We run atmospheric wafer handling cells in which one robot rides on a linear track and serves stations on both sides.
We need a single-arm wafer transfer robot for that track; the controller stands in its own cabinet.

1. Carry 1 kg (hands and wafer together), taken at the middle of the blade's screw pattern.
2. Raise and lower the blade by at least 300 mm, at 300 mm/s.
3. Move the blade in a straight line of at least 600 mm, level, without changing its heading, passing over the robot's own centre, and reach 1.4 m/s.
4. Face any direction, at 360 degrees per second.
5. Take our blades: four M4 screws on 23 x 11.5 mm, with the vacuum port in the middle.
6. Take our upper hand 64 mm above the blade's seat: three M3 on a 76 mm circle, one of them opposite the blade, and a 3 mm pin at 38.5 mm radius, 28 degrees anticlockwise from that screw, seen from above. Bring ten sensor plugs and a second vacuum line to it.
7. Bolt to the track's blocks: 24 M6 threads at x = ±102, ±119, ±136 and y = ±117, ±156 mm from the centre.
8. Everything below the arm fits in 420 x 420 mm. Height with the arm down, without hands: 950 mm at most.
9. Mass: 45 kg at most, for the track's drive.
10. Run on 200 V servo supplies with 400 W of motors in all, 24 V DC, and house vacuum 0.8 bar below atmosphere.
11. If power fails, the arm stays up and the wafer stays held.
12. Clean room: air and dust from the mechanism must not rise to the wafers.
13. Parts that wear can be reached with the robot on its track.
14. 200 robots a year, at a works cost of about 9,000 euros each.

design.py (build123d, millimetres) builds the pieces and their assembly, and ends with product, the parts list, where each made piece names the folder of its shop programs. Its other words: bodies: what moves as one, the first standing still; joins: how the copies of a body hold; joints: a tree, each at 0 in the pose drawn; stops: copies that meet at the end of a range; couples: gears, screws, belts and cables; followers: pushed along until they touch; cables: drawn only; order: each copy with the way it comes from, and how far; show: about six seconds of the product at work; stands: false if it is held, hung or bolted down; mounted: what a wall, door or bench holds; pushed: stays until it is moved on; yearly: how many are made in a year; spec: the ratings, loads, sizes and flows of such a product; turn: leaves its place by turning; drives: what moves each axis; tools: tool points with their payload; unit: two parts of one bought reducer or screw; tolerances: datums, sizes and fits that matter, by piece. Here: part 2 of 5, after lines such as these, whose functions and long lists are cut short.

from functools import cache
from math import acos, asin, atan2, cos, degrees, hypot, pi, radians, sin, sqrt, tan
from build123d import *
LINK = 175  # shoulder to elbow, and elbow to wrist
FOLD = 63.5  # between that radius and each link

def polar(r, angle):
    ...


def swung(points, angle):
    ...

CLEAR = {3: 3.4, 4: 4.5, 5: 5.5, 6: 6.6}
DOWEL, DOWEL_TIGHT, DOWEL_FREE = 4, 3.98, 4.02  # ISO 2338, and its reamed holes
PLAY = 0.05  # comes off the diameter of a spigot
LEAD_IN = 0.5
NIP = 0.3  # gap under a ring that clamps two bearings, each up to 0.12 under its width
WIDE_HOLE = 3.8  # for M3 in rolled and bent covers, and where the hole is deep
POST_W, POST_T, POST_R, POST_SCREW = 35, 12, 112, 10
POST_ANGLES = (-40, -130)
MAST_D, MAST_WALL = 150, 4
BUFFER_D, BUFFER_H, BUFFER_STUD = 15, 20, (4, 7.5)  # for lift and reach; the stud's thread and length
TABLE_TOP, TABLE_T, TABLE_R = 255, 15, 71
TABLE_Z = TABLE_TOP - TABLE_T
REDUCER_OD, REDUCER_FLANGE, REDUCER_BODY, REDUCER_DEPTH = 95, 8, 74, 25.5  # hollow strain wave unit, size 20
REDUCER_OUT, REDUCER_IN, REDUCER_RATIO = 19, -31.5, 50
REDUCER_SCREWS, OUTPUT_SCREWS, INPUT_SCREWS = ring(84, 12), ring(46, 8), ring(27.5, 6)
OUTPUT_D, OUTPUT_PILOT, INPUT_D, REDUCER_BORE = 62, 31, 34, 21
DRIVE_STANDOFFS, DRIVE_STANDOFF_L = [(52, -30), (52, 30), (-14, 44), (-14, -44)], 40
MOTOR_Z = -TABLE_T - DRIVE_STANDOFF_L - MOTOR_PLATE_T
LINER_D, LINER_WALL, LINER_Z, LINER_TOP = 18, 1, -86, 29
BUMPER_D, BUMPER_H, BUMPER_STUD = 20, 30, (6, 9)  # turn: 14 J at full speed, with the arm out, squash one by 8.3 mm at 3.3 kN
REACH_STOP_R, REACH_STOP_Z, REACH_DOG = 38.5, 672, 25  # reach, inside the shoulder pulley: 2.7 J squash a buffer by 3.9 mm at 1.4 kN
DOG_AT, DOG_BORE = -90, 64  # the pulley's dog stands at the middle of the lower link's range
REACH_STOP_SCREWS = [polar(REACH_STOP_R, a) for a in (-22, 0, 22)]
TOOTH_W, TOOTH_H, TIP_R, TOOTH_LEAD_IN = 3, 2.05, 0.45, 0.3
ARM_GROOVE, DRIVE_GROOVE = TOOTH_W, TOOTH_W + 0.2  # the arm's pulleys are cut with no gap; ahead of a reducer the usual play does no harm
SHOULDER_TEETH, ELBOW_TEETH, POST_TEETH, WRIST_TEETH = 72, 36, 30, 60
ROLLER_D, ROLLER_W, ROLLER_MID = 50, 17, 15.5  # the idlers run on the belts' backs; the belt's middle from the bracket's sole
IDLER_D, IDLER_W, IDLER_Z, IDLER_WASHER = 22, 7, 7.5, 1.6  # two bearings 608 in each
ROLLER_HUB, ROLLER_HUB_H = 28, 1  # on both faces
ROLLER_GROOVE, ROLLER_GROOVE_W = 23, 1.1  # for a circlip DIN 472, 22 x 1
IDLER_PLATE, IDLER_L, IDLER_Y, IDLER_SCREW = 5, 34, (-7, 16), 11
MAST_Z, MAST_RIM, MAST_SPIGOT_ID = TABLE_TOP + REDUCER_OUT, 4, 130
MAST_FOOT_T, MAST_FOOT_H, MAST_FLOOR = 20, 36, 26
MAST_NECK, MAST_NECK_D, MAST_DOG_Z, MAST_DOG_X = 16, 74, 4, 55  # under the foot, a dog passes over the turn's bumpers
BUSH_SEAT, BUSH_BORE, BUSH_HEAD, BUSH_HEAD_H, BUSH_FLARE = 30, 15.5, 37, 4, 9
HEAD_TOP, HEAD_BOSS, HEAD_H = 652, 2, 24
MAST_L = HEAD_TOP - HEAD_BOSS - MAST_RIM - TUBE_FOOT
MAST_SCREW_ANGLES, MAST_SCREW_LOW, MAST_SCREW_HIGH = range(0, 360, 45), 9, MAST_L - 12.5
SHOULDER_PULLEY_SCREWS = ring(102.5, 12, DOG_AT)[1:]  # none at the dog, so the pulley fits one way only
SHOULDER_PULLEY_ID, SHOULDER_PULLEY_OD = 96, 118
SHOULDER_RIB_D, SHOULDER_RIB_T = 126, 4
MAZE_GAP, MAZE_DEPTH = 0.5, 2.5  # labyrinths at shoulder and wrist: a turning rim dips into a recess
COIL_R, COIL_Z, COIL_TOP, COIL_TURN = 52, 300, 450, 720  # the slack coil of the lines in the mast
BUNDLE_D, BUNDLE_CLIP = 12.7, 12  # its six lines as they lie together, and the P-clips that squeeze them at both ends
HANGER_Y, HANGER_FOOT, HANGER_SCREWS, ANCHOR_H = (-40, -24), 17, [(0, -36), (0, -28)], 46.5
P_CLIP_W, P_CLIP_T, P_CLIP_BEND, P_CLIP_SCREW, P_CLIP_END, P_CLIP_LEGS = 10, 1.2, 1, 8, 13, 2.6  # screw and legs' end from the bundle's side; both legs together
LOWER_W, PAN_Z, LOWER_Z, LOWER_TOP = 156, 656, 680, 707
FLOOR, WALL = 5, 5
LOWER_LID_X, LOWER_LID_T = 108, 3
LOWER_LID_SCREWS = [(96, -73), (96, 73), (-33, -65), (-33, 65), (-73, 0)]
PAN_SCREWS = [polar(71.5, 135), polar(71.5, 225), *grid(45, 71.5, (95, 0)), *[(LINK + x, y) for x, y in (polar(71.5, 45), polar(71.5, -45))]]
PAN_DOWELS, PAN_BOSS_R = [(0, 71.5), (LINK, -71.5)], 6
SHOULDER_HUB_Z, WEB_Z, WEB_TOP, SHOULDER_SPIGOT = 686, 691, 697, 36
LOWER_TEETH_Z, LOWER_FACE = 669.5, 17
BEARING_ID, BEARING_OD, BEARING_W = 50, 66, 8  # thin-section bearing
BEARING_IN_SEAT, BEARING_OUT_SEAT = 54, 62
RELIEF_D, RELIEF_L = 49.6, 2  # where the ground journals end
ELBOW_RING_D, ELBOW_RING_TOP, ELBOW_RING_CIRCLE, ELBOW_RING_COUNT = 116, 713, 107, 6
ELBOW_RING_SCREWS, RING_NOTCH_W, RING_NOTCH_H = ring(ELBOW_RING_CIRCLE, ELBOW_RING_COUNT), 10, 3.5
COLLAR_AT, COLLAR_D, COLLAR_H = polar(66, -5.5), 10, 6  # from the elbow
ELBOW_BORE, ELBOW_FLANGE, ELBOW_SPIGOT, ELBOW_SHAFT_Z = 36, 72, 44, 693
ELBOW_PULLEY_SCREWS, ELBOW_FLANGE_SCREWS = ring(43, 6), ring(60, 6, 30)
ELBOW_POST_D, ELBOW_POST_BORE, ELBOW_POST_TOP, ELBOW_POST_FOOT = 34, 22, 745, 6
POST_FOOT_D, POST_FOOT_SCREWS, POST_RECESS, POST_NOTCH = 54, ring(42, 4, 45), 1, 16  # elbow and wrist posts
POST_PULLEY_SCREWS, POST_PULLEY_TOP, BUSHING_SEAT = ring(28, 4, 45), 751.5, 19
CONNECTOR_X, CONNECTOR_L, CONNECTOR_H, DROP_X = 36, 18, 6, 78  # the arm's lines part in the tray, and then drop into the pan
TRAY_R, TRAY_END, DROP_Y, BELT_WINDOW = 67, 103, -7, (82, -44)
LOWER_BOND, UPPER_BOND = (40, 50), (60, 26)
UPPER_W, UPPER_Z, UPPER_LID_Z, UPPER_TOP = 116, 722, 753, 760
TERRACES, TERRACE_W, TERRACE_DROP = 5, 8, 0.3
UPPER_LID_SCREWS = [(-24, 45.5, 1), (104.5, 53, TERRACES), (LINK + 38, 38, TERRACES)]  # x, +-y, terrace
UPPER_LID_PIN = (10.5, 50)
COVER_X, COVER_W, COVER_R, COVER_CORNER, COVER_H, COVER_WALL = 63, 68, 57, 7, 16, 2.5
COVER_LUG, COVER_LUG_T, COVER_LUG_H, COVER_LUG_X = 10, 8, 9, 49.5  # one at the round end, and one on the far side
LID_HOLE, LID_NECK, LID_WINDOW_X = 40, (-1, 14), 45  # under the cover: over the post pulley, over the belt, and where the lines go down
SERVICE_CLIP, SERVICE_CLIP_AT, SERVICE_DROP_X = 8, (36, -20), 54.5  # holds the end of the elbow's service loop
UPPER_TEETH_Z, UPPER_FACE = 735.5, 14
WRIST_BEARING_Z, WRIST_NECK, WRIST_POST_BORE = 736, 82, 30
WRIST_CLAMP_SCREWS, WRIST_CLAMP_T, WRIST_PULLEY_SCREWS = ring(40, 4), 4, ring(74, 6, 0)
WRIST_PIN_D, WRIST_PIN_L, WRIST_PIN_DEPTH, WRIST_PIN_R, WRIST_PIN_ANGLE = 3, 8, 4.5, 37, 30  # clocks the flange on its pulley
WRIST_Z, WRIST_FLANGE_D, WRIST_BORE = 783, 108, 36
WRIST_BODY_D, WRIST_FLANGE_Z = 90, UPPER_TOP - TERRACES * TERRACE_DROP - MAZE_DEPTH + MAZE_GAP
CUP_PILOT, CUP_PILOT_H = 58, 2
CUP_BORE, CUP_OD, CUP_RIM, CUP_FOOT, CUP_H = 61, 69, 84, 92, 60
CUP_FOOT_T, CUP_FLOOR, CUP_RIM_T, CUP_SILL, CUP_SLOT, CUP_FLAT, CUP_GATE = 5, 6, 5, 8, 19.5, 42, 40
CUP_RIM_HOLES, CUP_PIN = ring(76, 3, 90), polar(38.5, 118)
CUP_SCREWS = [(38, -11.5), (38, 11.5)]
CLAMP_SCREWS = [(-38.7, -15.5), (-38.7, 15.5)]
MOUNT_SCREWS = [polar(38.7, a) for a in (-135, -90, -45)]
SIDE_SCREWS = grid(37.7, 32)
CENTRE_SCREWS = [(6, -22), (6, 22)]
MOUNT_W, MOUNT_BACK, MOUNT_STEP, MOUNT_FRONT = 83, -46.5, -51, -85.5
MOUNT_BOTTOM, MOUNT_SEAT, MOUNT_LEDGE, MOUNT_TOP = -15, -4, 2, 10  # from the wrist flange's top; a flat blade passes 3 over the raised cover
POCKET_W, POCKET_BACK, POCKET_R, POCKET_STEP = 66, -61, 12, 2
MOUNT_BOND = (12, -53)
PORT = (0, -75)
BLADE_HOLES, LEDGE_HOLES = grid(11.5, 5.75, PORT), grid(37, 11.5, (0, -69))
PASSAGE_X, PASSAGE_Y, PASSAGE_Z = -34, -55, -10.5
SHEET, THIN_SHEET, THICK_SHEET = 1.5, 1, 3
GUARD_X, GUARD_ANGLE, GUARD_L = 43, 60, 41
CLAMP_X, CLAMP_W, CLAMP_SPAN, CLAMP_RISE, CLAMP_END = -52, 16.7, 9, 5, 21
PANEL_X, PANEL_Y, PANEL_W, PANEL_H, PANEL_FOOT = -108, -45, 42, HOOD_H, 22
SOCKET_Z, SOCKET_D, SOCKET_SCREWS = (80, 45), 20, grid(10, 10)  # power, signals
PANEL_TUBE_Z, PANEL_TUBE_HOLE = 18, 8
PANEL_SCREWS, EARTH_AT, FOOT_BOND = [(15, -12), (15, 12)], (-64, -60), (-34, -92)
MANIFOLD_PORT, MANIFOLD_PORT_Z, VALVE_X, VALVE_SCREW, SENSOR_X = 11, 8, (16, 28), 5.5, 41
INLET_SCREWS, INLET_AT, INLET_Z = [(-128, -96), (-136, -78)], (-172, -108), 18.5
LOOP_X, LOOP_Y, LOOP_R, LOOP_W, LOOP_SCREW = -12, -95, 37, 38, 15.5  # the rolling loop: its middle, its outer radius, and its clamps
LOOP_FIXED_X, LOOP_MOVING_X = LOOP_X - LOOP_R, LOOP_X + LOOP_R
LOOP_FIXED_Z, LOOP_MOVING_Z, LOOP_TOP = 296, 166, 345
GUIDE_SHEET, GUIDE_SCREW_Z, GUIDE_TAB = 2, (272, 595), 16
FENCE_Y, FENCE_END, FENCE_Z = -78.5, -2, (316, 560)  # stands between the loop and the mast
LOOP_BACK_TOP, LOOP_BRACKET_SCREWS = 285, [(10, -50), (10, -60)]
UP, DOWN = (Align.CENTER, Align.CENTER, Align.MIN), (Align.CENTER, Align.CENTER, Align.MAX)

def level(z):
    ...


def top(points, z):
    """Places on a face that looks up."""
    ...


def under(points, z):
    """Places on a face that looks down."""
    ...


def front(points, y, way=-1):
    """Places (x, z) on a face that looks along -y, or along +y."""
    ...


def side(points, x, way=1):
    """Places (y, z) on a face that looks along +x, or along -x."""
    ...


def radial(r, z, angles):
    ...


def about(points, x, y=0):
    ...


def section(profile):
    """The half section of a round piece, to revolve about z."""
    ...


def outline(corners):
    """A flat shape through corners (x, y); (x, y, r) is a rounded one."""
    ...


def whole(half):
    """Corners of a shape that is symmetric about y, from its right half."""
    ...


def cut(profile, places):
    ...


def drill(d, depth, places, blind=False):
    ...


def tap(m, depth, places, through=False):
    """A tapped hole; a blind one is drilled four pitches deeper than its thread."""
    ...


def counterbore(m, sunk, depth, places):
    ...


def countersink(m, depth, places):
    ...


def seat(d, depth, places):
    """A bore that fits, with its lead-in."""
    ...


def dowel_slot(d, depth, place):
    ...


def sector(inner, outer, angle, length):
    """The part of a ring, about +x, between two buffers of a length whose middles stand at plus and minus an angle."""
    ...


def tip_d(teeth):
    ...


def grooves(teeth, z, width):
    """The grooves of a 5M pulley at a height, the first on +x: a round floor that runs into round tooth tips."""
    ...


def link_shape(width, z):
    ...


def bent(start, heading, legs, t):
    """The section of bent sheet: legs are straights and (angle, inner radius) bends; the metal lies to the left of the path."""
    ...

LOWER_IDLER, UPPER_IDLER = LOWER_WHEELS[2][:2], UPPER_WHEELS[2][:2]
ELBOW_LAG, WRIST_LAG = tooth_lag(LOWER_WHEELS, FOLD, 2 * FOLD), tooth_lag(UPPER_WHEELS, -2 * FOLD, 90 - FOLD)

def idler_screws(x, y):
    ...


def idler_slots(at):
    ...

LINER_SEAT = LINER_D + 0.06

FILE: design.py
MAST_SEAT = MAST_D - 2 * MAST_WALL + 0.6  # the tube is bored true at both ends
MAST_SPIGOT, MAST_COLLAR = MAST_SEAT - PLAY, MAST_D - 0.4
ON_OUTPUT = [(LINER_SEAT, 1.6, 0.3), (27.5, 1.6), (27.5, -1.6), (OUTPUT_PILOT - PLAY, -1.6, 0.4), (OUTPUT_PILOT - PLAY, 0)]  # pilot in the reducer's output
LINER_END = LINER_TOP - REDUCER_OUT
MAST_FOOT = ON_OUTPUT + [(MAST_NECK_D, 0, 0.5), (MAST_NECK_D, MAST_DOG_Z), (MAST_COLLAR, MAST_DOG_Z), (MAST_COLLAR, MAST_NECK + MAST_RIM), (MAST_SPIGOT, MAST_NECK + MAST_RIM),
                         (MAST_SPIGOT, MAST_FOOT_H, 1), (MAST_SPIGOT_ID, MAST_FOOT_H), (MAST_SPIGOT_ID, MAST_FLOOR), (BUSH_SEAT, MAST_FLOOR, LEAD_IN), (BUSH_SEAT, LINER_END), (LINER_SEAT, LINER_END, LEAD_IN)]


def make_mast_foot():
    with BuildPart() as foot:
        revolve(section(MAST_FOOT), Axis.Z)
        with BuildSketch(level(MAST_DOG_Z)):  # all but the dog is cut away round the neck
            Circle(MAST_D / 2)
            Circle(MAST_NECK_D / 2, mode=Mode.SUBTRACT)
            with Locations((MAST_DOG_X, 0)):
                Rectangle(MAST_D, BUMPER_H, align=(Align.MIN, Align.CENTER), mode=Mode.SUBTRACT)
        extrude(amount=MAST_NECK - MAST_DOG_Z, mode=Mode.SUBTRACT)
        counterbore(4, MAST_FLOOR - MAST_FOOT_T, MAST_FLOOR, top(OUTPUT_SCREWS, MAST_FLOOR))
        tap(4, 7, radial(MAST_SPIGOT / 2, MAST_NECK + MAST_RIM + MAST_SCREW_LOW + 1, MAST_SCREW_ANGLES), through=True)
    return foot.part


BUSH_Z, BUSH_PRESS = LINER_END + NIP - MAST_FLOOR, 0.08
LINER_BUSH = [(BUSH_BORE, BUSH_Z, 0.5), (BUSH_SEAT + BUSH_PRESS, BUSH_Z, LEAD_IN), (BUSH_SEAT + BUSH_PRESS, 0), (BUSH_HEAD, 0), (BUSH_HEAD, BUSH_HEAD_H, 1), (BUSH_BORE, BUSH_HEAD_H)]


def make_liner_bush():
    """Pressed into the mast's foot over the liner's edge; the coil rises out of its bell mouth."""
    with BuildPart() as bush:
        revolve(section(LINER_BUSH), Axis.Z)
        fillet(bush.edges().group_by(Axis.Z)[-1].filter_by(GeomType.CIRCLE).sort_by(SortBy.RADIUS)[0], BUSH_FLARE)
    return bush.part


MAST_BORE = MAST_D - 2 * MAST_WALL
MAST_TUBE = [(MAST_SEAT, 0, LEAD_IN), (MAST_D, 0, 0.3), (MAST_D, MAST_L, 0.3), (MAST_SEAT, MAST_L, LEAD_IN), (MAST_SEAT, MAST_L - 20), (MAST_BORE, MAST_L - 21), (MAST_BORE, 21), (MAST_SEAT, 20)]
MAST_SCREWS = radial(MAST_D / 2 - 0.2, MAST_SCREW_LOW + 1, MAST_SCREW_ANGLES) + radial(MAST_D / 2 - 0.2, MAST_SCREW_HIGH, MAST_SCREW_ANGLES)


def make_mast_tube():
    with BuildPart() as tube:
        revolve(section(MAST_TUBE), Axis.Z)
        countersink(4, MAST_WALL + 1, MAST_SCREWS)
    return tube.part


MAST_HEAD = [(REDUCER_BODY, -TABLE_T), (MAST_SPIGOT_ID, -TABLE_T), (MAST_SPIGOT_ID, -HEAD_H), (MAST_SPIGOT, -HEAD_H, 1), (MAST_SPIGOT, -HEAD_BOSS - MAST_RIM),
             (MAST_COLLAR, -HEAD_BOSS - MAST_RIM), (MAST_COLLAR, -HEAD_BOSS, 1), (SHOULDER_PULLEY_ID - PLAY, -HEAD_BOSS), (SHOULDER_PULLEY_ID - PLAY, 0, 0.4), (REDUCER_BODY, 0, LEAD_IN)]


def make_mast_head():
    with BuildPart() as head:
        revolve(section(MAST_HEAD), Axis.Z)
        tap(3, 9, top(REDUCER_SCREWS, 0))
        tap(3, TABLE_T - HEAD_BOSS, top(SHOULDER_PULLEY_SCREWS, -HEAD_BOSS), through=True)
        tap(4, 8.5, under(DRIVE_STANDOFFS, -TABLE_T))
        tap(4, 7, radial(MAST_SPIGOT / 2, MAST_SCREW_HIGH - MAST_L - MAST_RIM - HEAD_BOSS, MAST_SCREW_ANGLES), through=True)
    return head.part


SHOULDER_NECK, DOG_H = LOWER_TEETH_Z - HEAD_TOP + HEAD_BOSS, LOWER_TEETH_Z + LOWER_FACE - REACH_STOP_Z
SHOULDER_PULLEY_H, SHOULDER_RIB_Z = SHOULDER_NECK + LOWER_FACE, PAN_Z + FLOOR - MAZE_DEPTH + MAZE_GAP - HEAD_TOP + HEAD_BOSS
SHOULDER_PULLEY = [(SHOULDER_PULLEY_ID, 0, LEAD_IN), (SHOULDER_PULLEY_OD, 0, 0.5), (SHOULDER_PULLEY_OD, SHOULDER_RIB_Z), (SHOULDER_RIB_D, SHOULDER_RIB_Z, 0.3),
                   (SHOULDER_RIB_D, SHOULDER_RIB_Z + SHOULDER_RIB_T, 0.3), (SHOULDER_PULLEY_OD, SHOULDER_RIB_Z + SHOULDER_RIB_T), (SHOULDER_PULLEY_OD, SHOULDER_NECK),
                   (tip_d(SHOULDER_TEETH), SHOULDER_NECK), (tip_d(SHOULDER_TEETH), SHOULDER_PULLEY_H, TOOTH_LEAD_IN), (SHOULDER_PULLEY_ID, SHOULDER_PULLEY_H)]


def make_shoulder_pulley():
    """It is meshed with its belt in the open link, and screwed to the mast's head through that link's web."""
    dog = sector(DOG_BORE / 2, SHOULDER_PULLEY_ID / 2 + 1, REACH_DOG, BUFFER_H).rotate(Axis.Z, DOG_AT)
    with BuildPart() as pulley:
        revolve(section(SHOULDER_PULLEY), Axis.Z)
        extrude(level(SHOULDER_PULLEY_H) * dog, -DOG_H)  # the lower link's buffers meet this dog in the bore
        fillet(pulley.edges(Select.NEW).filter_by(Axis.Z).group_by(Axis.Y)[0], 3.5)
        extrude(grooves(SHOULDER_TEETH, SHOULDER_NECK, ARM_GROOVE), LOWER_FACE, mode=Mode.SUBTRACT)
        drill(WIDE_HOLE, SHOULDER_PULLEY_H, top(SHOULDER_PULLEY_SCREWS, SHOULDER_PULLEY_H))
    return pulley.part


HANGER_X, HANGER_H = BUNDLE_CLIP / 2 + P_CLIP_T, HEAD_TOP + MOTOR_Z - COIL_TOP


def p_clip_seat(height):
    """On a hanger of this height; the bundle lies on the drive's axis."""
    return Location(Plane((HANGER_X, 0, P_CLIP_W / 2 + 2 - height), x_dir=(0, -1, 0), z_dir=(-1, 0, 0)))


def clip_hanger(height):
    """Hangs from a motor's plate, whose underside is z = 0, and carries a P-clip."""
    (start, end), t = HANGER_Y, GUIDE_SHEET
    extrude(Plane.XZ.offset(-start) * bent((HANGER_X + t, -height), 90, [height - 2 * t, (90, t), HANGER_FOOT - 2 * t], t), end - start, dir=(0, 1, 0))
    with Locations((HANGER_X, end, -height)):
        Box(t, 3 - end, P_CLIP_W + 4, align=Align.MIN)
    drill(CLEAR[3], t, top(HANGER_SCREWS, 0))
    tap(4, t, [p_clip_seat(height) * Pos(BUNDLE_CLIP / 2 + P_CLIP_SCREW, 0, 0)], through=True)


def make_cable_hanger():
    """Holds the lines to the mast, above their coil."""
    with BuildPart() as hanger:
        clip_hanger(HANGER_H)
    return hanger.part


def make_cable_anchor():
    """Holds the lines to the carriage, in the middle of the liner's mouth."""
    with BuildPart() as anchor:
        clip_hanger(ANCHOR_H)
    return anchor.part


SHOULDER_SHAFT_H = SHOULDER_HUB_Z - HEAD_TOP - REDUCER_OUT
SHOULDER_SHAFT = ON_OUTPUT + [(OUTPUT_D - 2, 0, 0.5), (OUTPUT_D - 2, SHOULDER_SHAFT_H, 0.5), (SHOULDER_SPIGOT - PLAY, SHOULDER_SHAFT_H), (SHOULDER_SPIGOT - PLAY, SHOULDER_SHAFT_H + 4, LEAD_IN),
                              (30, SHOULDER_SHAFT_H + 4, 0.5), (30, LINER_TOP - REDUCER_OUT), (LINER_SEAT, LINER_TOP - REDUCER_OUT, LEAD_IN)]


def make_shoulder_shaft():
    with BuildPart() as shaft:
        revolve(section(SHOULDER_SHAFT), Axis.Z)
        drill(CLEAR[4], SHOULDER_SHAFT_H, top(OUTPUT_SCREWS, SHOULDER_SHAFT_H))
    return shaft.part


# ================================================================ lower link
def lower_room(z):
    """The belt's room in the lower link and its pan, with bosses for screws and dowels"""
    with BuildSketch() as room:
        add(link_shape(LOWER_W - 2 * WALL, 0))
        with Locations(*PAN_SCREWS, *PAN_DOWELS):
            Circle(PAN_BOSS_R, mode=Mode.SUBTRACT)
        boss_ends = [v for e in room.edges().filter_by(GeomType.CIRCLE) if e.radius < 2 * PAN_BOSS_R for v in e.vertices()]
        fillet([v for v in boss_ends if boss_ends.count(v) == 1], 5.5)
    return Pos(0, 0, z) * room.sketch


LOWER_IDLER_Z = LOWER_TEETH_Z + LOWER_FACE / 2 + ROLLER_MID


def make_lower_link():
    height, web, web_top = LOWER_TOP - LOWER_Z, WEB_Z - LOWER_Z, WEB_TOP - LOWER_Z
    lid, guide = height - LOWER_LID_T, LOWER_IDLER_Z - LOWER_Z
    with BuildPart() as link:
        extrude(link_shape(LOWER_W, 0), height)
        chamfer(link.edges().group_by(Axis.Z)[-1], 1)
        with Locations((LOWER_LID_X, 0, lid)):
            Box(2 * LINK, 2 * LOWER_W, LOWER_LID_T, align=(Align.MAX, Align.CENTER, Align.MIN), mode=Mode.SUBTRACT)
        extrude(lower_room(0), web, mode=Mode.SUBTRACT)
        with Locations((0, 0, web)):  # hub on the shoulder shaft
            Cylinder(OUTPUT_D / 2, WEB_Z - SHOULDER_HUB_Z, align=DOWN)
        with Locations((LINK, 0, web)):  # lip under the elbow bearings
            Cylinder(BEARING_OD / 2 + 6, 2.5, align=DOWN)
        with BuildSketch(level(web_top)) as tray:  # cable tray under the lid
            Circle(TRAY_R)
            Rectangle(TRAY_END, 2 * TRAY_R, align=(Align.MIN, Align.CENTER))
            fillet(tray.vertices().group_by(Axis.X)[-1], 12)
        extrude(amount=height, mode=Mode.SUBTRACT)
        with BuildSketch():
            with Locations((DROP_X - 2, DROP_Y / 2)):  # the cables drop into the pan here
                SlotOverall(40, 28)
            with Locations(BELT_WINDOW):  # the belt's free run is seen and plucked here
                SlotOverall(34, 22)
        extrude(amount=height, mode=Mode.SUBTRACT)
        with BuildSketch(level(web)):  # the idler slides in this guide, pushed by a screw in the far wall
            with Locations((LOWER_IDLER[0], LOWER_W / 2 - WALL)):
                RectangleRounded(IDLER_L + 0.4, 45, 5.5, align=(Align.CENTER, Align.MAX))
        extrude(amount=guide - web, mode=Mode.SUBTRACT)
        extrude(idler_slots(LOWER_IDLER), web_top, mode=Mode.SUBTRACT)
        tap(4, WALL, front([(LOWER_IDLER[0], guide - IDLER_PLATE / 2)], LOWER_W / 2, 1), through=True)
        drill(CLEAR[6], web_top - web, top(swung(REACH_STOP_SCREWS, 180), web_top))
        seat(SHOULDER_SPIGOT, height, under([(0, 0)], SHOULDER_HUB_Z - LOWER_Z))
        counterbore(4, web_top - web, web_top, top(OUTPUT_SCREWS, web_top))
        drill(6.5, web_top - web, top(swung(SHOULDER_PULLEY_SCREWS, FOLD), web_top))  # over the pulley's screws at an elbow angle of twice FOLD, which times the belt
        tap(4, web_top - web, top([LOWER_BOND], web_top), through=True)
        drill(ELBOW_RING_D + 1, 1 + NIP, top([(LINK, 0)], height))
        seat(BEARING_OD, 2 * BEARING_W - 1 - NIP, top([(LINK, 0)], height - 1 - NIP))
        drill(BEARING_OUT_SEAT, height, top([(LINK, 0)], height))
        tap(4, 7.5, top(about(ELBOW_RING_SCREWS, LINK), height - 1 - NIP))
        tap(5, 8, top(about([COLLAR_AT], LINK), height))
        tap(3, 6.5, top(LOWER_LID_SCREWS, lid))
        tap(4, 9, under(PAN_SCREWS, 0))
        drill(DOWEL_TIGHT, 8, under(PAN_DOWELS, 0), blind=True)
    return link.part


def post_seat(x):
    """Recess for a hollow post in a link's floor, with the cables' groove and the screws from below"""
    extrude(Pos(x - 35, 0, FLOOR - POST_RECESS) * outline([(-25, -8, 7), (25, -8), (25, 8), (-25, 8, 7)]), POST_RECESS, mode=Mode.SUBTRACT)
    drill(POST_FOOT_D, POST_RECESS, top([(x, 0)], FLOOR))
    countersink(4, FLOOR, under(about(POST_FOOT_SCREWS, x), 0))


def make_lower_link_pan():
    height = LOWER_Z - PAN_Z
    with BuildPart() as pan:
        extrude(link_shape(LOWER_W, 0), height)
        chamfer(pan.edges().group_by(Axis.Z)[-1] + pan.edges().group_by(Axis.Z)[0], 0.5)
        extrude(lower_room(FLOOR), height, mode=Mode.SUBTRACT)
        drill(SHOULDER_PULLEY_OD + 2 * MAZE_GAP, FLOOR, top([(0, 0)], FLOOR))  # labyrinth round the shoulder pulley and under its rib
        drill(SHOULDER_RIB_D + 2 * MAZE_GAP, MAZE_DEPTH, top([(0, 0)], FLOOR))
        post_seat(LINK)
        counterbore(4, 6, height, under(PAN_SCREWS, 0))
        (x0, y0), (x1, y1) = PAN_DOWELS
        drill(DOWEL_FREE, 8, top([(x0, y0)], height), blind=True)
        dowel_slot(DOWEL_FREE, 8, Pos(x1, y1, height) * Rot(0, 0, degrees(atan2(y1 - y0, x1 - x0))))
    return pan.part


def make_lower_link_lid():
    with BuildPart() as lid:
        with BuildSketch():
            Circle(LOWER_W / 2)
            Rectangle(LOWER_LID_X - 0.6, LOWER_W, align=(Align.MIN, Align.CENTER))
        extrude(amount=LOWER_LID_T)
        countersink(3, LOWER_LID_T, top(LOWER_LID_SCREWS, LOWER_LID_T))
    return lid.part


ELBOW_RING_H = ELBOW_RING_TOP - LOWER_TOP
ELBOW_RING = [(BEARING_OUT_SEAT, 0), (BEARING_OD + PLAY, 0), (BEARING_OD + PLAY, -1, 0.3), (ELBOW_RING_D, -1, 0.3), (ELBOW_RING_D, ELBOW_RING_H, 1),
              (BEARING_IN_SEAT + 1, ELBOW_RING_H, LEAD_IN), (BEARING_IN_SEAT + 1, 1), (BEARING_OUT_SEAT, 1)]


def make_elbow_ring():
    with BuildPart() as clamp:
        revolve(section(ELBOW_RING), Axis.Z)
        with BuildSketch(level(ELBOW_RING_H)):  # the screws' heads lie in notches that open to the rim
            with PolarLocations((ELBOW_RING_CIRCLE + RING_NOTCH_W) / 2, ELBOW_RING_COUNT):
                SlotCenterToCenter(RING_NOTCH_W, RING_NOTCH_W)
        extrude(amount=-RING_NOTCH_H, mode=Mode.SUBTRACT)
        drill(CLEAR[4], ELBOW_RING_H + 1, top(ELBOW_RING_SCREWS, ELBOW_RING_H))
    return clamp.part


ELBOW_SHAFT_H, ELBOW_JOURNAL = UPPER_Z - ELBOW_SHAFT_Z, LOWER_TOP - ELBOW_SHAFT_Z
ELBOW_SHAFT = [(ELBOW_BORE, 0, 0.3), (BEARING_ID, 0, LEAD_IN), (BEARING_ID, ELBOW_JOURNAL - RELIEF_L), (RELIEF_D, ELBOW_JOURNAL - RELIEF_L), (RELIEF_D, ELBOW_JOURNAL),
               (BEARING_IN_SEAT, ELBOW_JOURNAL), (BEARING_IN_SEAT, ELBOW_SHAFT_H - 8), (ELBOW_FLANGE, ELBOW_SHAFT_H - 8, 0.5), (ELBOW_FLANGE, ELBOW_SHAFT_H, 0.5),
               (ELBOW_SPIGOT - PLAY, ELBOW_SHAFT_H), (ELBOW_SPIGOT - PLAY, ELBOW_SHAFT_H + 4, LEAD_IN), (ELBOW_BORE, ELBOW_SHAFT_H + 4, 0.3)]


def make_elbow_shaft():
    with BuildPart() as shaft:
        revolve(section(ELBOW_SHAFT), Axis.Z)
        tap(4, 8, top(ELBOW_FLANGE_SCREWS, ELBOW_SHAFT_H), through=True)
        tap(3, 7.5, under(ELBOW_PULLEY_SCREWS, 0))
    return shaft.part


ELBOW_PULLEY_H = ELBOW_SHAFT_Z - NIP - LOWER_TEETH_Z
ELBOW_PULLEY = [(ELBOW_BORE, 0, 0.3), (tip_d(ELBOW_TEETH), 0, TOOTH_LEAD_IN), (tip_d(ELBOW_TEETH), LOWER_FACE), (60, LOWER_FACE), (60, LOWER_FACE + 1.5), (BEARING_IN_SEAT, LOWER_FACE + 1.5),
                (BEARING_IN_SEAT, WEB_Z - LOWER_TEETH_Z), (BEARING_ID - PLAY, WEB_Z - LOWER_TEETH_Z), (BEARING_ID - PLAY, ELBOW_PULLEY_H, 0.4), (ELBOW_BORE, ELBOW_PULLEY_H, 0.3)]


def make_elbow_pulley():
    with BuildPart() as pulley:
        revolve(section(ELBOW_PULLEY), Axis.Z)
        extrude(grooves(ELBOW_TEETH, 0, ARM_GROOVE), LOWER_FACE, mode=Mode.SUBTRACT)
        drill(CLEAR[3], ELBOW_PULLEY_H, under(swung(ELBOW_PULLEY_SCREWS, ELBOW_LAG), 0))
    return pulley.part


ELBOW_POST_Z = PAN_Z + FLOOR - POST_RECESS
ELBOW_POST_H = ELBOW_POST_TOP - ELBOW_POST_Z
ELBOW_POST = [(ELBOW_POST_BORE, 0), (POST_FOOT_D - PLAY, 0, 0.4), (POST_FOOT_D - PLAY, ELBOW_POST_FOOT, 0.5), (ELBOW_POST_D - PLAY, ELBOW_POST_FOOT),
              (ELBOW_POST_D - PLAY, ELBOW_POST_H, LEAD_IN), (ELBOW_POST_BORE, ELBOW_POST_H, 0.3)]


def post_notch(height):
    Box(POST_FOOT_D, POST_NOTCH, height, align=(Align.MAX, Align.CENTER, Align.MIN), mode=Mode.SUBTRACT)


def make_elbow_post():
    """Fast to the lower link; it holds the upper link's small pulley still, and the cables rise in it"""
    with BuildPart() as post:
        revolve(section(ELBOW_POST), Axis.Z)
        post_notch(ELBOW_POST_FOOT + 2)
        tap(4, ELBOW_POST_FOOT, under(POST_FOOT_SCREWS, 0), through=True)
        tap(3, 6.5, top(POST_PULLEY_SCREWS, ELBOW_POST_H))
    return post.part


def make_idler_bracket():
    """The jack screw bears on its edge at +y"""
    height, (near, far) = IDLER_Z + 2 * IDLER_W - NIP, IDLER_Y
    with BuildPart() as bracket:
        with BuildSketch():
            with Locations((0, near)):
                RectangleRounded(IDLER_L, far - near, 4, align=(Align.CENTER, Align.MIN))
        extrude(amount=IDLER_PLATE)
        revolve(section([(0, 0), (12, 0), (12, IDLER_Z), (8, IDLER_Z), (8, height, 0.4), (0, height)]), Axis.Z)
        tap(4, IDLER_PLATE, top(idler_screws(0, 0), IDLER_PLATE), through=True)
        tap(4, 8.5, top([(0, 0)], height))
    return bracket.part


ROLLER_L = ROLLER_W + 2 * ROLLER_HUB_H
ROLLER_Z = ROLLER_MID - ROLLER_L / 2
ROLLER_SEAT, ROLLER_LIP, ROLLER_LIP_T = IDLER_D - 0.01, 19, IDLER_Z - ROLLER_Z
ROLLER_GROOVE_Z = ROLLER_LIP_T + 2 * IDLER_W

IDLER_ROLLER = [(ROLLER_LIP, 0, 0.3), (ROLLER_HUB, 0, 0.3), (ROLLER_HUB, ROLLER_HUB_H), (ROLLER_D, ROLLER_HUB_H, 0.5), (ROLLER_D, ROLLER_L - ROLLER_HUB_H, 0.5), (ROLLER_HUB, ROLLER_L - ROLLER_HUB_H),
                (ROLLER_HUB, ROLLER_L, 0.3), (ROLLER_SEAT, ROLLER_L, LEAD_IN), (ROLLER_SEAT, ROLLER_GROOVE_Z + ROLLER_GROOVE_W), (ROLLER_GROOVE, ROLLER_GROOVE_Z + ROLLER_GROOVE_W),
                (ROLLER_GROOVE, ROLLER_GROOVE_Z), (ROLLER_SEAT, ROLLER_GROOVE_Z), (ROLLER_SEAT, ROLLER_LIP_T), (ROLLER_LIP, ROLLER_LIP_T)]


def make_idler_roller():
    """Its two bearings are pressed in up to the lip, and a circlip shuts them in"""
    with BuildPart() as roller:
        revolve(section(IDLER_ROLLER), Axis.Z)
    return roller.part


# ================================================================ upper link
def make_upper_link():
    height = UPPER_LID_Z - UPPER_Z
    with BuildPart() as link:
        extrude(link_shape(UPPER_W, 0), height)
        chamfer(link.edges().group_by(Axis.Z)[-1] + link.edges().group_by(Axis.Z)[0], 0.5)
        with BuildSketch(level(FLOOR)):
            Circle(47.5)
            with Locations((LINK, 0)):
                Circle(50.5)
            lean = degrees(acos((47.5 - 50.5) / LINK))
            Polygon(polar(47.5, -lean), *about([polar(50.5, -lean), polar(50.5, lean)], LINK), polar(47.5, lean), align=None)
        extrude(amount=height, mode=Mode.SUBTRACT)
        seat(ELBOW_SPIGOT, FLOOR, under([(0, 0)], 0))
        drill(CLEAR[4], FLOOR, top(ELBOW_FLANGE_SCREWS, FLOOR))
        tap(4, FLOOR, under([UPPER_BOND], 0), through=True)
        post_seat(LINK)
        extrude(idler_slots(UPPER_IDLER), FLOOR, mode=Mode.SUBTRACT)  # the idler slides here, pushed by a screw in the far wall
        tap(4, 10, front([(UPPER_IDLER[0], FLOOR + IDLER_PLATE / 2)], UPPER_W / 2, 1), through=True)
        tap(3, 7.5, top([(x, s * y) for x, y, _ in UPPER_LID_SCREWS for s in (-1, 1)], height))
    return link.part


UPPER_LID_T = UPPER_TOP - UPPER_LID_Z
UPPER_LID_PLACES = [Pos(x, s * y, UPPER_LID_T - step * TERRACE_DROP) for x, y, step in UPPER_LID_SCREWS for s in (-1, 1)]
ROOM_X, ROOM_Y, ROOM_R, ROOM_CORNER = COVER_X - COVER_WALL, COVER_W / 2 - COVER_WALL, COVER_R - COVER_WALL, 5.5  # in the raised cover


def cover_screws(depth, z):
    """Places so far under the cover's outside, at its round end and on its far side, when it stands at a height."""
    return radial(COVER_R - depth, z + COVER_LUG_H / 2, [180]) + front([(COVER_LUG_X, z + COVER_LUG_H / 2)], COVER_W / 2 - depth, 1)


def cover_room(z):
    """It holds the elbow's service loop"""
    with BuildSketch() as room:
        Circle(ROOM_R)
        Rectangle(ROOM_X, 2 * ROOM_Y, align=(Align.MIN, Align.CENTER))
        Rectangle(2 * ROOM_X, 2 * ROOM_Y, mode=Mode.INTERSECT)
        fillet([corner for corner in room.vertices() if corner.Y**2 > 1], ROOM_CORNER)
    return Pos(0, 0, z) * room.sketch


def make_upper_link_lid():
    lowest, (near, far) = UPPER_LID_T - TERRACES * TERRACE_DROP, LID_NECK
    window = outline([(0, near), (LID_WINDOW_X, near, 2), (LID_WINDOW_X, -ROOM_Y, ROOM_CORNER), (ROOM_X, -ROOM_Y, ROOM_CORNER), (ROOM_X, far, ROOM_CORNER), (0, far)])
    room = cover_room(0)
    with BuildPart() as lid:
        extrude(link_shape(UPPER_W, 0), UPPER_LID_T)
        chamfer(lid.edges().group_by(Axis.Z)[-1], 2)
        for step in range(1, TERRACES + 1):  # shallow terraces follow the raised cover
            grow = step * TERRACE_W
            with BuildSketch(level(UPPER_LID_T - step * TERRACE_DROP)):
                Rectangle(4 * LINK, 2 * LINK)
                with Locations((COVER_X + grow, 0)):
                    RectangleRounded(2 * LINK, COVER_W + 2 * grow, COVER_CORNER + grow, align=(Align.MAX, Align.CENTER), mode=Mode.SUBTRACT)
            extrude(amount=UPPER_LID_T, mode=Mode.SUBTRACT)
        with BuildSketch():  # the service loop lies on the lid, and its two ends pass this opening
            Circle(LID_HOLE / 2)
            add(window)
        extrude(amount=UPPER_LID_T, mode=Mode.SUBTRACT)
        chamfer(lid.faces().sort_by(Axis.Z)[-1].inner_wires()[0].edges(), 0.5)
        with BuildSketch(level(UPPER_LID_T)):  # lugs for the cover
            with Locations((-ROOM_R + COVER_LUG_T / 2, 0), Pos(COVER_LUG_X, ROOM_Y - COVER_LUG_T / 2) * Rot(0, 0, 90)):
                Rectangle(COVER_LUG_T, COVER_LUG)
            add(room, mode=Mode.INTERSECT)
        extrude(amount=COVER_LUG_H)
        tap(3, COVER_LUG_T, cover_screws(COVER_WALL, UPPER_LID_T), through=True)
        tap(4, UPPER_LID_T, top(about([(0, SERVICE_CLIP / 2 + P_CLIP_SCREW)], *SERVICE_CLIP_AT), UPPER_LID_T), through=True)
        drill(WRIST_NECK + 2 * MAZE_GAP, lowest, top([(LINK, 0)], lowest))  # labyrinth round the wrist pulley and under the flange
        drill(WRIST_BODY_D + 2 * MAZE_GAP, MAZE_DEPTH, top([(LINK, 0)], lowest))
        countersink(3, UPPER_LID_T, UPPER_LID_PLACES)
        drill(2, UPPER_LID_T, top([UPPER_LID_PIN], UPPER_LID_T))
    return lid.part


def make_raised_cover():
    """It lifts off after two screws, for the blade's trim, the service loop and a look at the belt."""
    with BuildPart() as cover:
        with BuildSketch() as plan:
            Circle(COVER_R)
            Rectangle(COVER_X, COVER_W, align=(Align.MIN, Align.CENTER))
            Rectangle(2 * COVER_X, COVER_W, mode=Mode.INTERSECT)
            fillet(plan.vertices().group_by(Axis.X)[-1], COVER_CORNER)
        extrude(amount=COVER_H)
        chamfer(cover.edges().group_by(Axis.Z)[-1], 0.6)
        extrude(cover_room(0), COVER_H - COVER_WALL, mode=Mode.SUBTRACT)
        countersink(3, COVER_WALL + 0.5, cover_screws(0, 0))
    return cover.part


POST_PULLEY_H = POST_PULLEY_TOP - UPPER_TEETH_Z
POST_PULLEY = [(ELBOW_POST_D, 0, LEAD_IN), (tip_d(POST_TEETH), 0, TOOTH_LEAD_IN), (tip_d(POST_TEETH), UPPER_FACE), (52, UPPER_FACE), (52, POST_PULLEY_H, 0.5),
               (BUSHING_SEAT, POST_PULLEY_H, 0.3), (BUSHING_SEAT, ELBOW_POST_TOP - UPPER_TEETH_Z), (ELBOW_POST_D, ELBOW_POST_TOP - UPPER_TEETH_Z)]


def make_post_pulley():
    with BuildPart() as pulley:
        revolve(section(POST_PULLEY), Axis.Z)
        extrude(grooves(POST_TEETH, 0, ARM_GROOVE), UPPER_FACE, mode=Mode.SUBTRACT)
        drill(CLEAR[3], POST_PULLEY_TOP - ELBOW_POST_TOP, top(POST_PULLEY_SCREWS, POST_PULLEY_H))  # their play trims the blade's heading
    return pulley.part


WRIST_POST_Z = UPPER_Z + FLOOR - POST_RECESS
WRIST_BEARING_TOP = WRIST_BEARING_Z + 2 * BEARING_W
WRIST_POST_H, WRIST_POST_FOOT = WRIST_BEARING_TOP - NIP - WRIST_POST_Z, WRIST_BEARING_Z - WRIST_POST_Z
WRIST_POST = [(WRIST_POST_BORE, 0), (POST_FOOT_D - PLAY, 0, 0.4), (POST_FOOT_D - PLAY, WRIST_POST_FOOT), (RELIEF_D, WRIST_POST_FOOT), (RELIEF_D, WRIST_POST_FOOT + RELIEF_L),
              (BEARING_ID, WRIST_POST_FOOT + RELIEF_L), (BEARING_ID, WRIST_POST_H, LEAD_IN), (WRIST_POST_BORE, WRIST_POST_H, 0.5)]


def make_wrist_post():
    with BuildPart() as post:
        revolve(section(WRIST_POST), Axis.Z)
        post_notch(7)
        tap(4, 7.5, under(POST_FOOT_SCREWS, 0))
        tap(3, 7, top(WRIST_CLAMP_SCREWS, WRIST_POST_H))
    return post.part


WRIST_CLAMP_RING = [(WRIST_POST_BORE, 0, 0.5), (BEARING_IN_SEAT, 0), (BEARING_IN_SEAT, WRIST_CLAMP_T, 0.5), (WRIST_POST_BORE, WRIST_CLAMP_T, 0.5)]


def make_wrist_clamp_ring():
    with BuildPart() as clamp:
        revolve(section(WRIST_CLAMP_RING), Axis.Z)
        drill(CLEAR[3], WRIST_CLAMP_T, top(WRIST_CLAMP_SCREWS, WRIST_CLAMP_T))
    return clamp.part


WRIST_PULLEY_H = WRIST_FLANGE_Z - NIP - UPPER_TEETH_Z
WRIST_PULLEY = [(BEARING_OUT_SEAT, -2.5, 0.3), (98, -2.5, 0.5), (98, 0), (tip_d(WRIST_TEETH), 0), (tip_d(WRIST_TEETH), UPPER_FACE, TOOTH_LEAD_IN), (WRIST_NECK, UPPER_FACE), (WRIST_NECK, WRIST_PULLEY_H, 0.5),
                (BEARING_OD, WRIST_PULLEY_H, LEAD_IN), (BEARING_OD, WRIST_BEARING_Z - UPPER_TEETH_Z), (BEARING_OUT_SEAT, WRIST_BEARING_Z - UPPER_TEETH_Z)]
WRIST_PIN_SLOT = Rot(0, 0, WRIST_PIN_ANGLE + WRIST_LAG) * Pos(WRIST_PIN_R, 0, WRIST_PULLEY_H)


def make_wrist_pulley():
    with BuildPart() as pulley:
        revolve(section(WRIST_PULLEY), Axis.Z)
        extrude(grooves(WRIST_TEETH, 0, ARM_GROOVE), UPPER_FACE, mode=Mode.SUBTRACT)
        tap(3, 8, top(swung(WRIST_PULLEY_SCREWS, WRIST_LAG), WRIST_PULLEY_H))
        dowel_slot(WRIST_PIN_D + 0.02, WRIST_PIN_DEPTH, WRIST_PIN_SLOT)
    return pulley.part


# ================================================================ wrist; z = 0 is the flange's top
FLANGE_H, FLANGE_SPIGOT, FLANGE_SUNK, FLANGE_RIM = WRIST_Z - WRIST_FLANGE_Z, WRIST_Z - WRIST_BEARING_TOP, 13.5, 6
WRIST_FLANGE = [(WRIST_BORE, -CUP_PILOT_H - 0.5), (CUP_PILOT, -CUP_PILOT_H - 0.5), (CUP_PILOT, 0, LEAD_IN), (WRIST_FLANGE_D, 0, 0.5), (WRIST_FLANGE_D, -FLANGE_RIM), (WRIST_BODY_D, -FLANGE_RIM),
                (WRIST_BODY_D, -FLANGE_H, 0.3), (BEARING_OD - PLAY, -FLANGE_H), (BEARING_OD - PLAY, -FLANGE_SPIGOT, LEAD_IN), (BEARING_OUT_SEAT - 1, -FLANGE_SPIGOT), (BEARING_OUT_SEAT - 1, -16), (WRIST_BORE, -16, 1)]


def make_wrist_flange():
    with BuildPart() as flange:
        revolve(section(WRIST_FLANGE), Axis.Z)
        with Locations((0, MOUNT_BACK, 0)):  # the blade mount's back lies on this flat, which sets its heading
            Box(WRIST_FLANGE_D, 20, 20, align=(Align.CENTER, Align.MAX, Align.MAX), mode=Mode.SUBTRACT)
        counterbore(3, FLANGE_SUNK, FLANGE_H, top(WRIST_PULLEY_SCREWS, 0))
        drill(WRIST_PIN_D - 0.02, WRIST_PIN_L / 2 + 1, under([polar(WRIST_PIN_R, WRIST_PIN_ANGLE)], -FLANGE_H), blind=True)
        tap(3, 8, top(CUP_SCREWS + CLAMP_SCREWS + MOUNT_SCREWS, 0))
        tap(3, FLANGE_RIM, top(SIDE_SCREWS, 0), through=True)
    return flange.part


WRIST_CUP = [(WRIST_BORE, -CUP_PILOT_H, 0.5), (CUP_PILOT - PLAY, -CUP_PILOT_H, 0.4), (CUP_PILOT - PLAY, 0),
             (CUP_FOOT, 0), (CUP_FOOT, CUP_FOOT_T), (CUP_OD, CUP_FOOT_T), (CUP_OD, CUP_H - CUP_RIM_T), (CUP_RIM, CUP_H - CUP_RIM_T), (CUP_RIM, CUP_H, 0.3),
             (CUP_BORE + 4, CUP_H, 0.3), (CUP_BORE + 4, CUP_H - 2), (CUP_BORE, CUP_H - 2), (CUP_BORE, CUP_FLOOR), (WRIST_BORE, CUP_FLOOR, 0.5)]


def make_wrist_cup():
    with BuildPart() as cup:
        revolve(section(WRIST_CUP), Axis.Z)
        with Locations((0, 0, CUP_FLOOR)):  # open slots to left and right
            Box(2 * CUP_FOOT, CUP_SLOT, CUP_H, align=UP, mode=Mode.SUBTRACT)
        with Locations((0, 0, 2)):  # the cables leave to the left
            Box(CUP_FOOT, CUP_SLOT, CUP_H, align=(Align.MAX, Align.CENTER, Align.MIN), mode=Mode.SUBTRACT)
        with BuildSketch(level(CUP_SILL)):  # the front is open between two posts
            Polygon((0, 0), polar(CUP_FOOT, CUP_GATE - 180), polar(CUP_FOOT, -CUP_GATE), align=None)
        extrude(amount=CUP_H, mode=Mode.SUBTRACT)
        with Locations((CUP_FLAT, 0, 0)):
            Box(10, CUP_FOOT, CUP_FLOOR, align=(Align.MIN, Align.CENTER, Align.MIN), mode=Mode.SUBTRACT)
        drill(CLEAR[3], CUP_FOOT_T, top(CUP_SCREWS + CLAMP_SCREWS + MOUNT_SCREWS, CUP_FOOT_T))
        tap(3, CUP_FLOOR + CUP_PILOT_H, top(CENTRE_SCREWS, CUP_FLOOR), through=True)
        tap(3, CUP_RIM_T, top(CUP_RIM_HOLES, CUP_H), through=True)
        drill(2.98, CUP_RIM_T, top([CUP_PIN], CUP_H))
    return cup.part


PASSAGE_INLET, PASSAGE_SIDE, PASSAGE_FRONT = front([(PASSAGE_X, PASSAGE_Z)], MOUNT_BACK, 1), side([(PASSAGE_Y, PASSAGE_Z)], -MOUNT_W / 2, -1), front([(0, PASSAGE_Z)], MOUNT_FRONT)


def make_blade_mount():
    half = MOUNT_W / 2
    with BuildPart() as mount:
        extrude(Pos(0, 0, MOUNT_BOTTOM) * outline([(-half, MOUNT_BACK), (-half, MOUNT_FRONT, 2), (half, MOUNT_FRONT, 2), (half, MOUNT_BACK)]), MOUNT_LEDGE - MOUNT_BOTTOM)
        with Locations((0, MOUNT_STEP, MOUNT_LEDGE)):
            Box(MOUNT_W, MOUNT_BACK - MOUNT_STEP, MOUNT_TOP - MOUNT_LEDGE, align=(Align.CENTER, Align.MIN, Align.MIN))
        chamfer(mount.edges().group_by(Axis.Z)[-1].sort_by(Axis.Y)[0], 3)
        with BuildSketch(level(CUP_FOOT_T)):  # the tongue lies on the cup's foot and hugs its wall
            add(outline(whole([(0, MOUNT_BACK), (half, MOUNT_BACK), (32.5, -37, 10), (32.5, -23, 2), (20, -17), (0, -17)])))
            Circle(CUP_OD / 2 + 0.1, mode=Mode.SUBTRACT)
        extrude(amount=MOUNT_TOP - CUP_FOOT_T)
        for z, inset in (((MOUNT_LEDGE + MOUNT_SEAT) / 2, 0), (MOUNT_SEAT, POCKET_STEP)):  # two steps down to the blade's seat
            with BuildSketch(level(z)):
                with Locations((0, POCKET_BACK - inset)):
                    RectangleRounded(POCKET_W - 2 * inset, POCKET_W, POCKET_R - inset, align=(Align.CENTER, Align.MAX))
            extrude(amount=MOUNT_TOP, mode=Mode.SUBTRACT)
        drill(CLEAR[3], MOUNT_TOP - CUP_FOOT_T, top(MOUNT_SCREWS, MOUNT_TOP))
        tap(4, MOUNT_SEAT - MOUNT_BOTTOM, top(BLADE_HOLES, MOUNT_SEAT), through=True)
        tap(3, 5, top(LEDGE_HOLES, MOUNT_LEDGE))
        tap(4, 6, under([MOUNT_BOND], MOUNT_BOTTOM))
        cut([(3, 0), (6.8, 0), (6.8, -1.15), (3, -1.15)], top([PORT], MOUNT_SEAT))  # O-ring 3 x 1.5
        drill(1.5, MOUNT_SEAT - PASSAGE_Z, top([PORT], MOUNT_SEAT))
        drill(5, 5, PASSAGE_INLET + PASSAGE_SIDE)  # vacuum passage, from the back to the port
        drill(4.2, MOUNT_BACK - PASSAGE_Y - 1, PASSAGE_INLET, blind=True)
        drill(4.2, half, PASSAGE_SIDE, blind=True)
        drill(4, 5, PASSAGE_FRONT)
        drill(3.3, PASSAGE_Y - MOUNT_FRONT - 1, PASSAGE_FRONT, blind=True)
    return mount.part


def make_centre_plate():
    with BuildPart() as plate:
        with BuildSketch():
            add(outline([(-8.5, -26, 0.5), (9, -26, 1), (19.5, -15, 1), (19.5, 15, 1), (9, 26, 1), (-8.5, 26, 0.5)]))
            Circle(5, mode=Mode.SUBTRACT)
            with Locations(*CENTRE_SCREWS):
                Circle(CLEAR[3] / 2, mode=Mode.SUBTRACT)
        extrude(amount=SHEET)
    return plate.part


CLAMP_LEGS = [CLAMP_END - CLAMP_SPAN - 2, (90, 1), CLAMP_RISE - 3, (-90, 1), 2 * CLAMP_SPAN - 2, (-90, 1), CLAMP_RISE - 3, (90, 1), CLAMP_END - CLAMP_SPAN - 2]


def make_cable_clamp():
    with BuildPart() as clamp:
        extrude(Plane.YZ.offset(CLAMP_X) * bent((-CLAMP_END, 0), 0, CLAMP_LEGS, THIN_SHEET), CLAMP_W, dir=(1, 0, 0))
        drill(CLEAR[3], THIN_SHEET, top(CLAMP_SCREWS, THIN_SHEET))
    return clamp.part


def make_side_plate():
    with BuildPart() as plate:
        with BuildSketch():
            add(outline([(-43.3, -56, 0.5), (-74, -56, 1), (-89, -40, 1), (-89, -36, 1), (-83, -33, 2), (-83, -9, 2), (-89, -6, 1), (-89, 22, 1), (-72, 40, 1), (-40, 42, 1),
                         (-31, 61, 0.5), (-25, 58, 0.5), (-32, 40, 1), (-28, 30), (-32.5, -30), (-35, -42, 1), (-43.3, -42, 0.5)]))
            Circle(CUP_FOOT / 2 + 0.2, mode=Mode.SUBTRACT)
            with Locations(*SIDE_SCREWS[:2]):
                Circle(CLEAR[3] / 2, mode=Mode.SUBTRACT)
        extrude(amount=SHEET)
    return plate.part


GUARD_FEET = [(24, 38), (-42, -24)]  # from and to along y
GUARD_WING = [(0, 38), (0, -42), (3, -42), (3, -55), (26, -55), (GUARD_L, -36), (GUARD_L, 38)]  # up the slope, y


def guard_slope():
    """The wing's underside, from the end of the bend."""
    x, z = polar(2 * SHEET, GUARD_ANGLE - 90)
    return Plane((GUARD_X + x, 0, 2 * SHEET + z), x_dir=(cos(radians(GUARD_ANGLE)), 0, sin(radians(GUARD_ANGLE))), z_dir=(-sin(radians(GUARD_ANGLE)), 0, cos(radians(GUARD_ANGLE))))


def make_side_guard():
    with BuildPart() as guard:
        for start, end in GUARD_FEET:
            extrude(Plane.XZ.offset(-start) * bent((33, 0), 0, [GUARD_X - 33, (GUARD_ANGLE, SHEET)], SHEET), end - start, dir=(0, 1, 0))
        Cylinder(CUP_FOOT / 2 + 0.2, SHEET, align=UP, mode=Mode.SUBTRACT)
        extrude(guard_slope() * outline(GUARD_WING), SHEET)
        drill(CLEAR[3], SHEET, top(SIDE_SCREWS[2:], SHEET))
    return guard.part


# ================================================================ brackets for electrics and vacuum
def angle_legs(foot, height, t):
    """An angle with these outside sizes, bent at a radius of one thickness."""
    return [foot - 2 * t, (90, t), height - 2 * t]


def make_socket_panel():
    """x = 0 is its outer face."""
    with BuildPart() as panel:
        extrude(Plane.XZ.offset(PANEL_W / 2) * bent((0, PANEL_H), -90, angle_legs(PANEL_H, PANEL_FOOT, THICK_SHEET), THICK_SHEET), PANEL_W, dir=(0, 1, 0))
        drill(CLEAR[4], THICK_SHEET, top(PANEL_SCREWS, THICK_SHEET))
        drill(SOCKET_D + 0.5, THICK_SHEET, side([(0, z) for z in SOCKET_Z], 0, -1))
        tap(3, THICK_SHEET, side([p for z in SOCKET_Z for p in about(SOCKET_SCREWS, 0, z)], 0, -1), through=True)
        drill(PANEL_TUBE_HOLE, THICK_SHEET, side([(0, PANEL_TUBE_Z)], 0, -1))
    return panel.part


LOOP_OUTER, LOOP_INNER = LOOP_Y - LOOP_W / 2, LOOP_Y + LOOP_W / 2
LOOP_BRACKET_H, LOOP_BRACKET_FOOT, LOOP_BRACKET_BACK = TABLE_Z - LOOP_MOVING_Z + 10, 25, -44
GUIDE_POST = POST_ANGLES[1]


def loop_clamp_screws(z):
    return [(LOOP_Y - LOOP_SCREW, z), (LOOP_Y + LOOP_SCREW, z)]


def make_loop_guide():
    """A trough for the loop's fixed leg and its arch, over the whole stroke; two tabs lie on the inside of a post."""
    t, bend, seat_r = GUIDE_SHEET, 180 + GUIDE_POST, POST_R - POST_T / 2
    meets = (seat_r - (LOOP_FIXED_X - t) * cos(radians(GUIDE_POST))) / sin(radians(GUIDE_POST))  # the post's face, carried on to the back of the wall
    strip = meets - t * tan(radians(bend) / 2) - LOOP_OUTER
    low, high = GUIDE_SCREW_Z[0] + GUIDE_TAB / 2, GUIDE_SCREW_Z[1] - GUIDE_TAB / 2
    with BuildPart() as guide:
        trough = bent((LOOP_FIXED_X, LOOP_OUTER), 90, [FENCE_Y - 2 * t - LOOP_OUTER, (-90, t), FENCE_END - LOOP_FIXED_X - t], t)
        extrude(level(FENCE_Z[0]) * trough, FENCE_Z[1] - FENCE_Z[0], dir=(0, 0, 1))
        wall = [(LOOP_OUTER, low), (LOOP_OUTER + strip - t, low), (LOOP_OUTER + strip - t, LOOP_FIXED_Z - 10), (LOOP_INNER, LOOP_FIXED_Z - 10), (LOOP_INNER, LOOP_FIXED_Z + 10),
                (FENCE_Y - 3 * t, LOOP_FIXED_Z + 10), (FENCE_Y - 3 * t, FENCE_Z[1]), (LOOP_OUTER + strip - t, high - 6), (LOOP_OUTER + strip - t, high), (LOOP_OUTER, high)]
        extrude(Plane.YZ.offset(LOOP_FIXED_X) * outline(wall), t, dir=(-1, 0, 0))
        for z in GUIDE_SCREW_Z:
            extrude(level(z - GUIDE_TAB / 2) * bent((LOOP_FIXED_X, LOOP_OUTER), 90, [strip, (bend, t), 29], t), GUIDE_TAB, dir=(0, 0, 1))
            tap(3, t, radial(seat_r, z, [GUIDE_POST]), through=True)
        tap(3, t, side(loop_clamp_screws(LOOP_FIXED_Z), LOOP_FIXED_X), through=True)
    return guide.part


def make_loop_bracket():
    """z = 0 is the table's underside; its upright backs the loop's moving leg."""
    t = THICK_SHEET
    with BuildPart() as bracket:
        angle = bent((LOOP_MOVING_X + t, -LOOP_BRACKET_H), 90, angle_legs(LOOP_BRACKET_H, LOOP_BRACKET_FOOT, t), t)
        extrude(Plane.XZ.offset(-LOOP_BRACKET_BACK) * angle, LOOP_BRACKET_BACK - LOOP_INNER - t, dir=(0, -1, 0))
        back = [(LOOP_OUTER, -LOOP_BRACKET_H), (LOOP_INNER + t, -LOOP_BRACKET_H), (LOOP_INNER + t, -3 * t), (LOOP_INNER, -3 * t), (LOOP_INNER, LOOP_BACK_TOP - TABLE_Z, 5), (LOOP_OUTER, LOOP_BACK_TOP - TABLE_Z, 5)]
        extrude(Plane.YZ.offset(LOOP_MOVING_X) * outline(back), t, dir=(1, 0, 0))
        drill(CLEAR[4], t, top(LOOP_BRACKET_SCREWS, 0))
        tap(3, t, side(loop_clamp_screws(LOOP_MOVING_Z - TABLE_Z), LOOP_MOVING_X, -1), through=True)
    return bracket.part


LOOP_CLAMP_H, LOOP_CHANNEL, OVER_CABLES, OVER_TUBES = 13, 25.2, 6.9, 8  # 0.2 less than the nested bands stand


def make_loop_clamp():
    with BuildPart() as clamp:
        Box(12, LOOP_W, LOOP_CLAMP_H, align=UP)
        Box(12, LOOP_CHANNEL, OVER_CABLES, align=UP, mode=Mode.SUBTRACT)
        Box(12, LOOP_CHANNEL / 2, OVER_TUBES, align=(Align.CENTER, Align.MAX, Align.MIN), mode=Mode.SUBTRACT)
        drill(CLEAR[3], LOOP_CLAMP_H, top([(0, -LOOP_SCREW), (0, LOOP_SCREW)], LOOP_CLAMP_H))
    return clamp.part


INLET_PLATE = [(-13, 2 * THICK_SHEET), (13, 2 * THICK_SHEET), (13, 8), (52, 4, 2), (46, 38, 2), (-13, 38, 2)]  # from the upright's outer face
INLET_W, INLET_H = 26, 30


def make_inlet_bracket():
    with BuildPart() as bracket:
        extrude(outline(INLET_PLATE), THICK_SHEET)
        extrude(Plane.YZ.offset(-INLET_W / 2) * bent((0, INLET_H), -90, [INLET_H - 2 * THICK_SHEET, (90, THICK_SHEET)], THICK_SHEET), INLET_W, dir=(1, 0, 0))
        drill(CLEAR[4], THICK_SHEET, top(about(INLET_SCREWS, -INLET_AT[0], -INLET_AT[1]), THICK_SHEET))
        drill(12.3, THICK_SHEET, front([(0, INLET_Z)], 0))
    return bracket.part


MANIFOLD_PORTS = side([(y, MANIFOLD_PORT_Z) for y in (0, MANIFOLD_PORT, -MANIFOLD_PORT)], 0, -1)  # inlet, blade, spare
VALVE_SCREWS = [(x, y) for x in VALVE_X for y in (-VALVE_SCREW, VALVE_SCREW)]
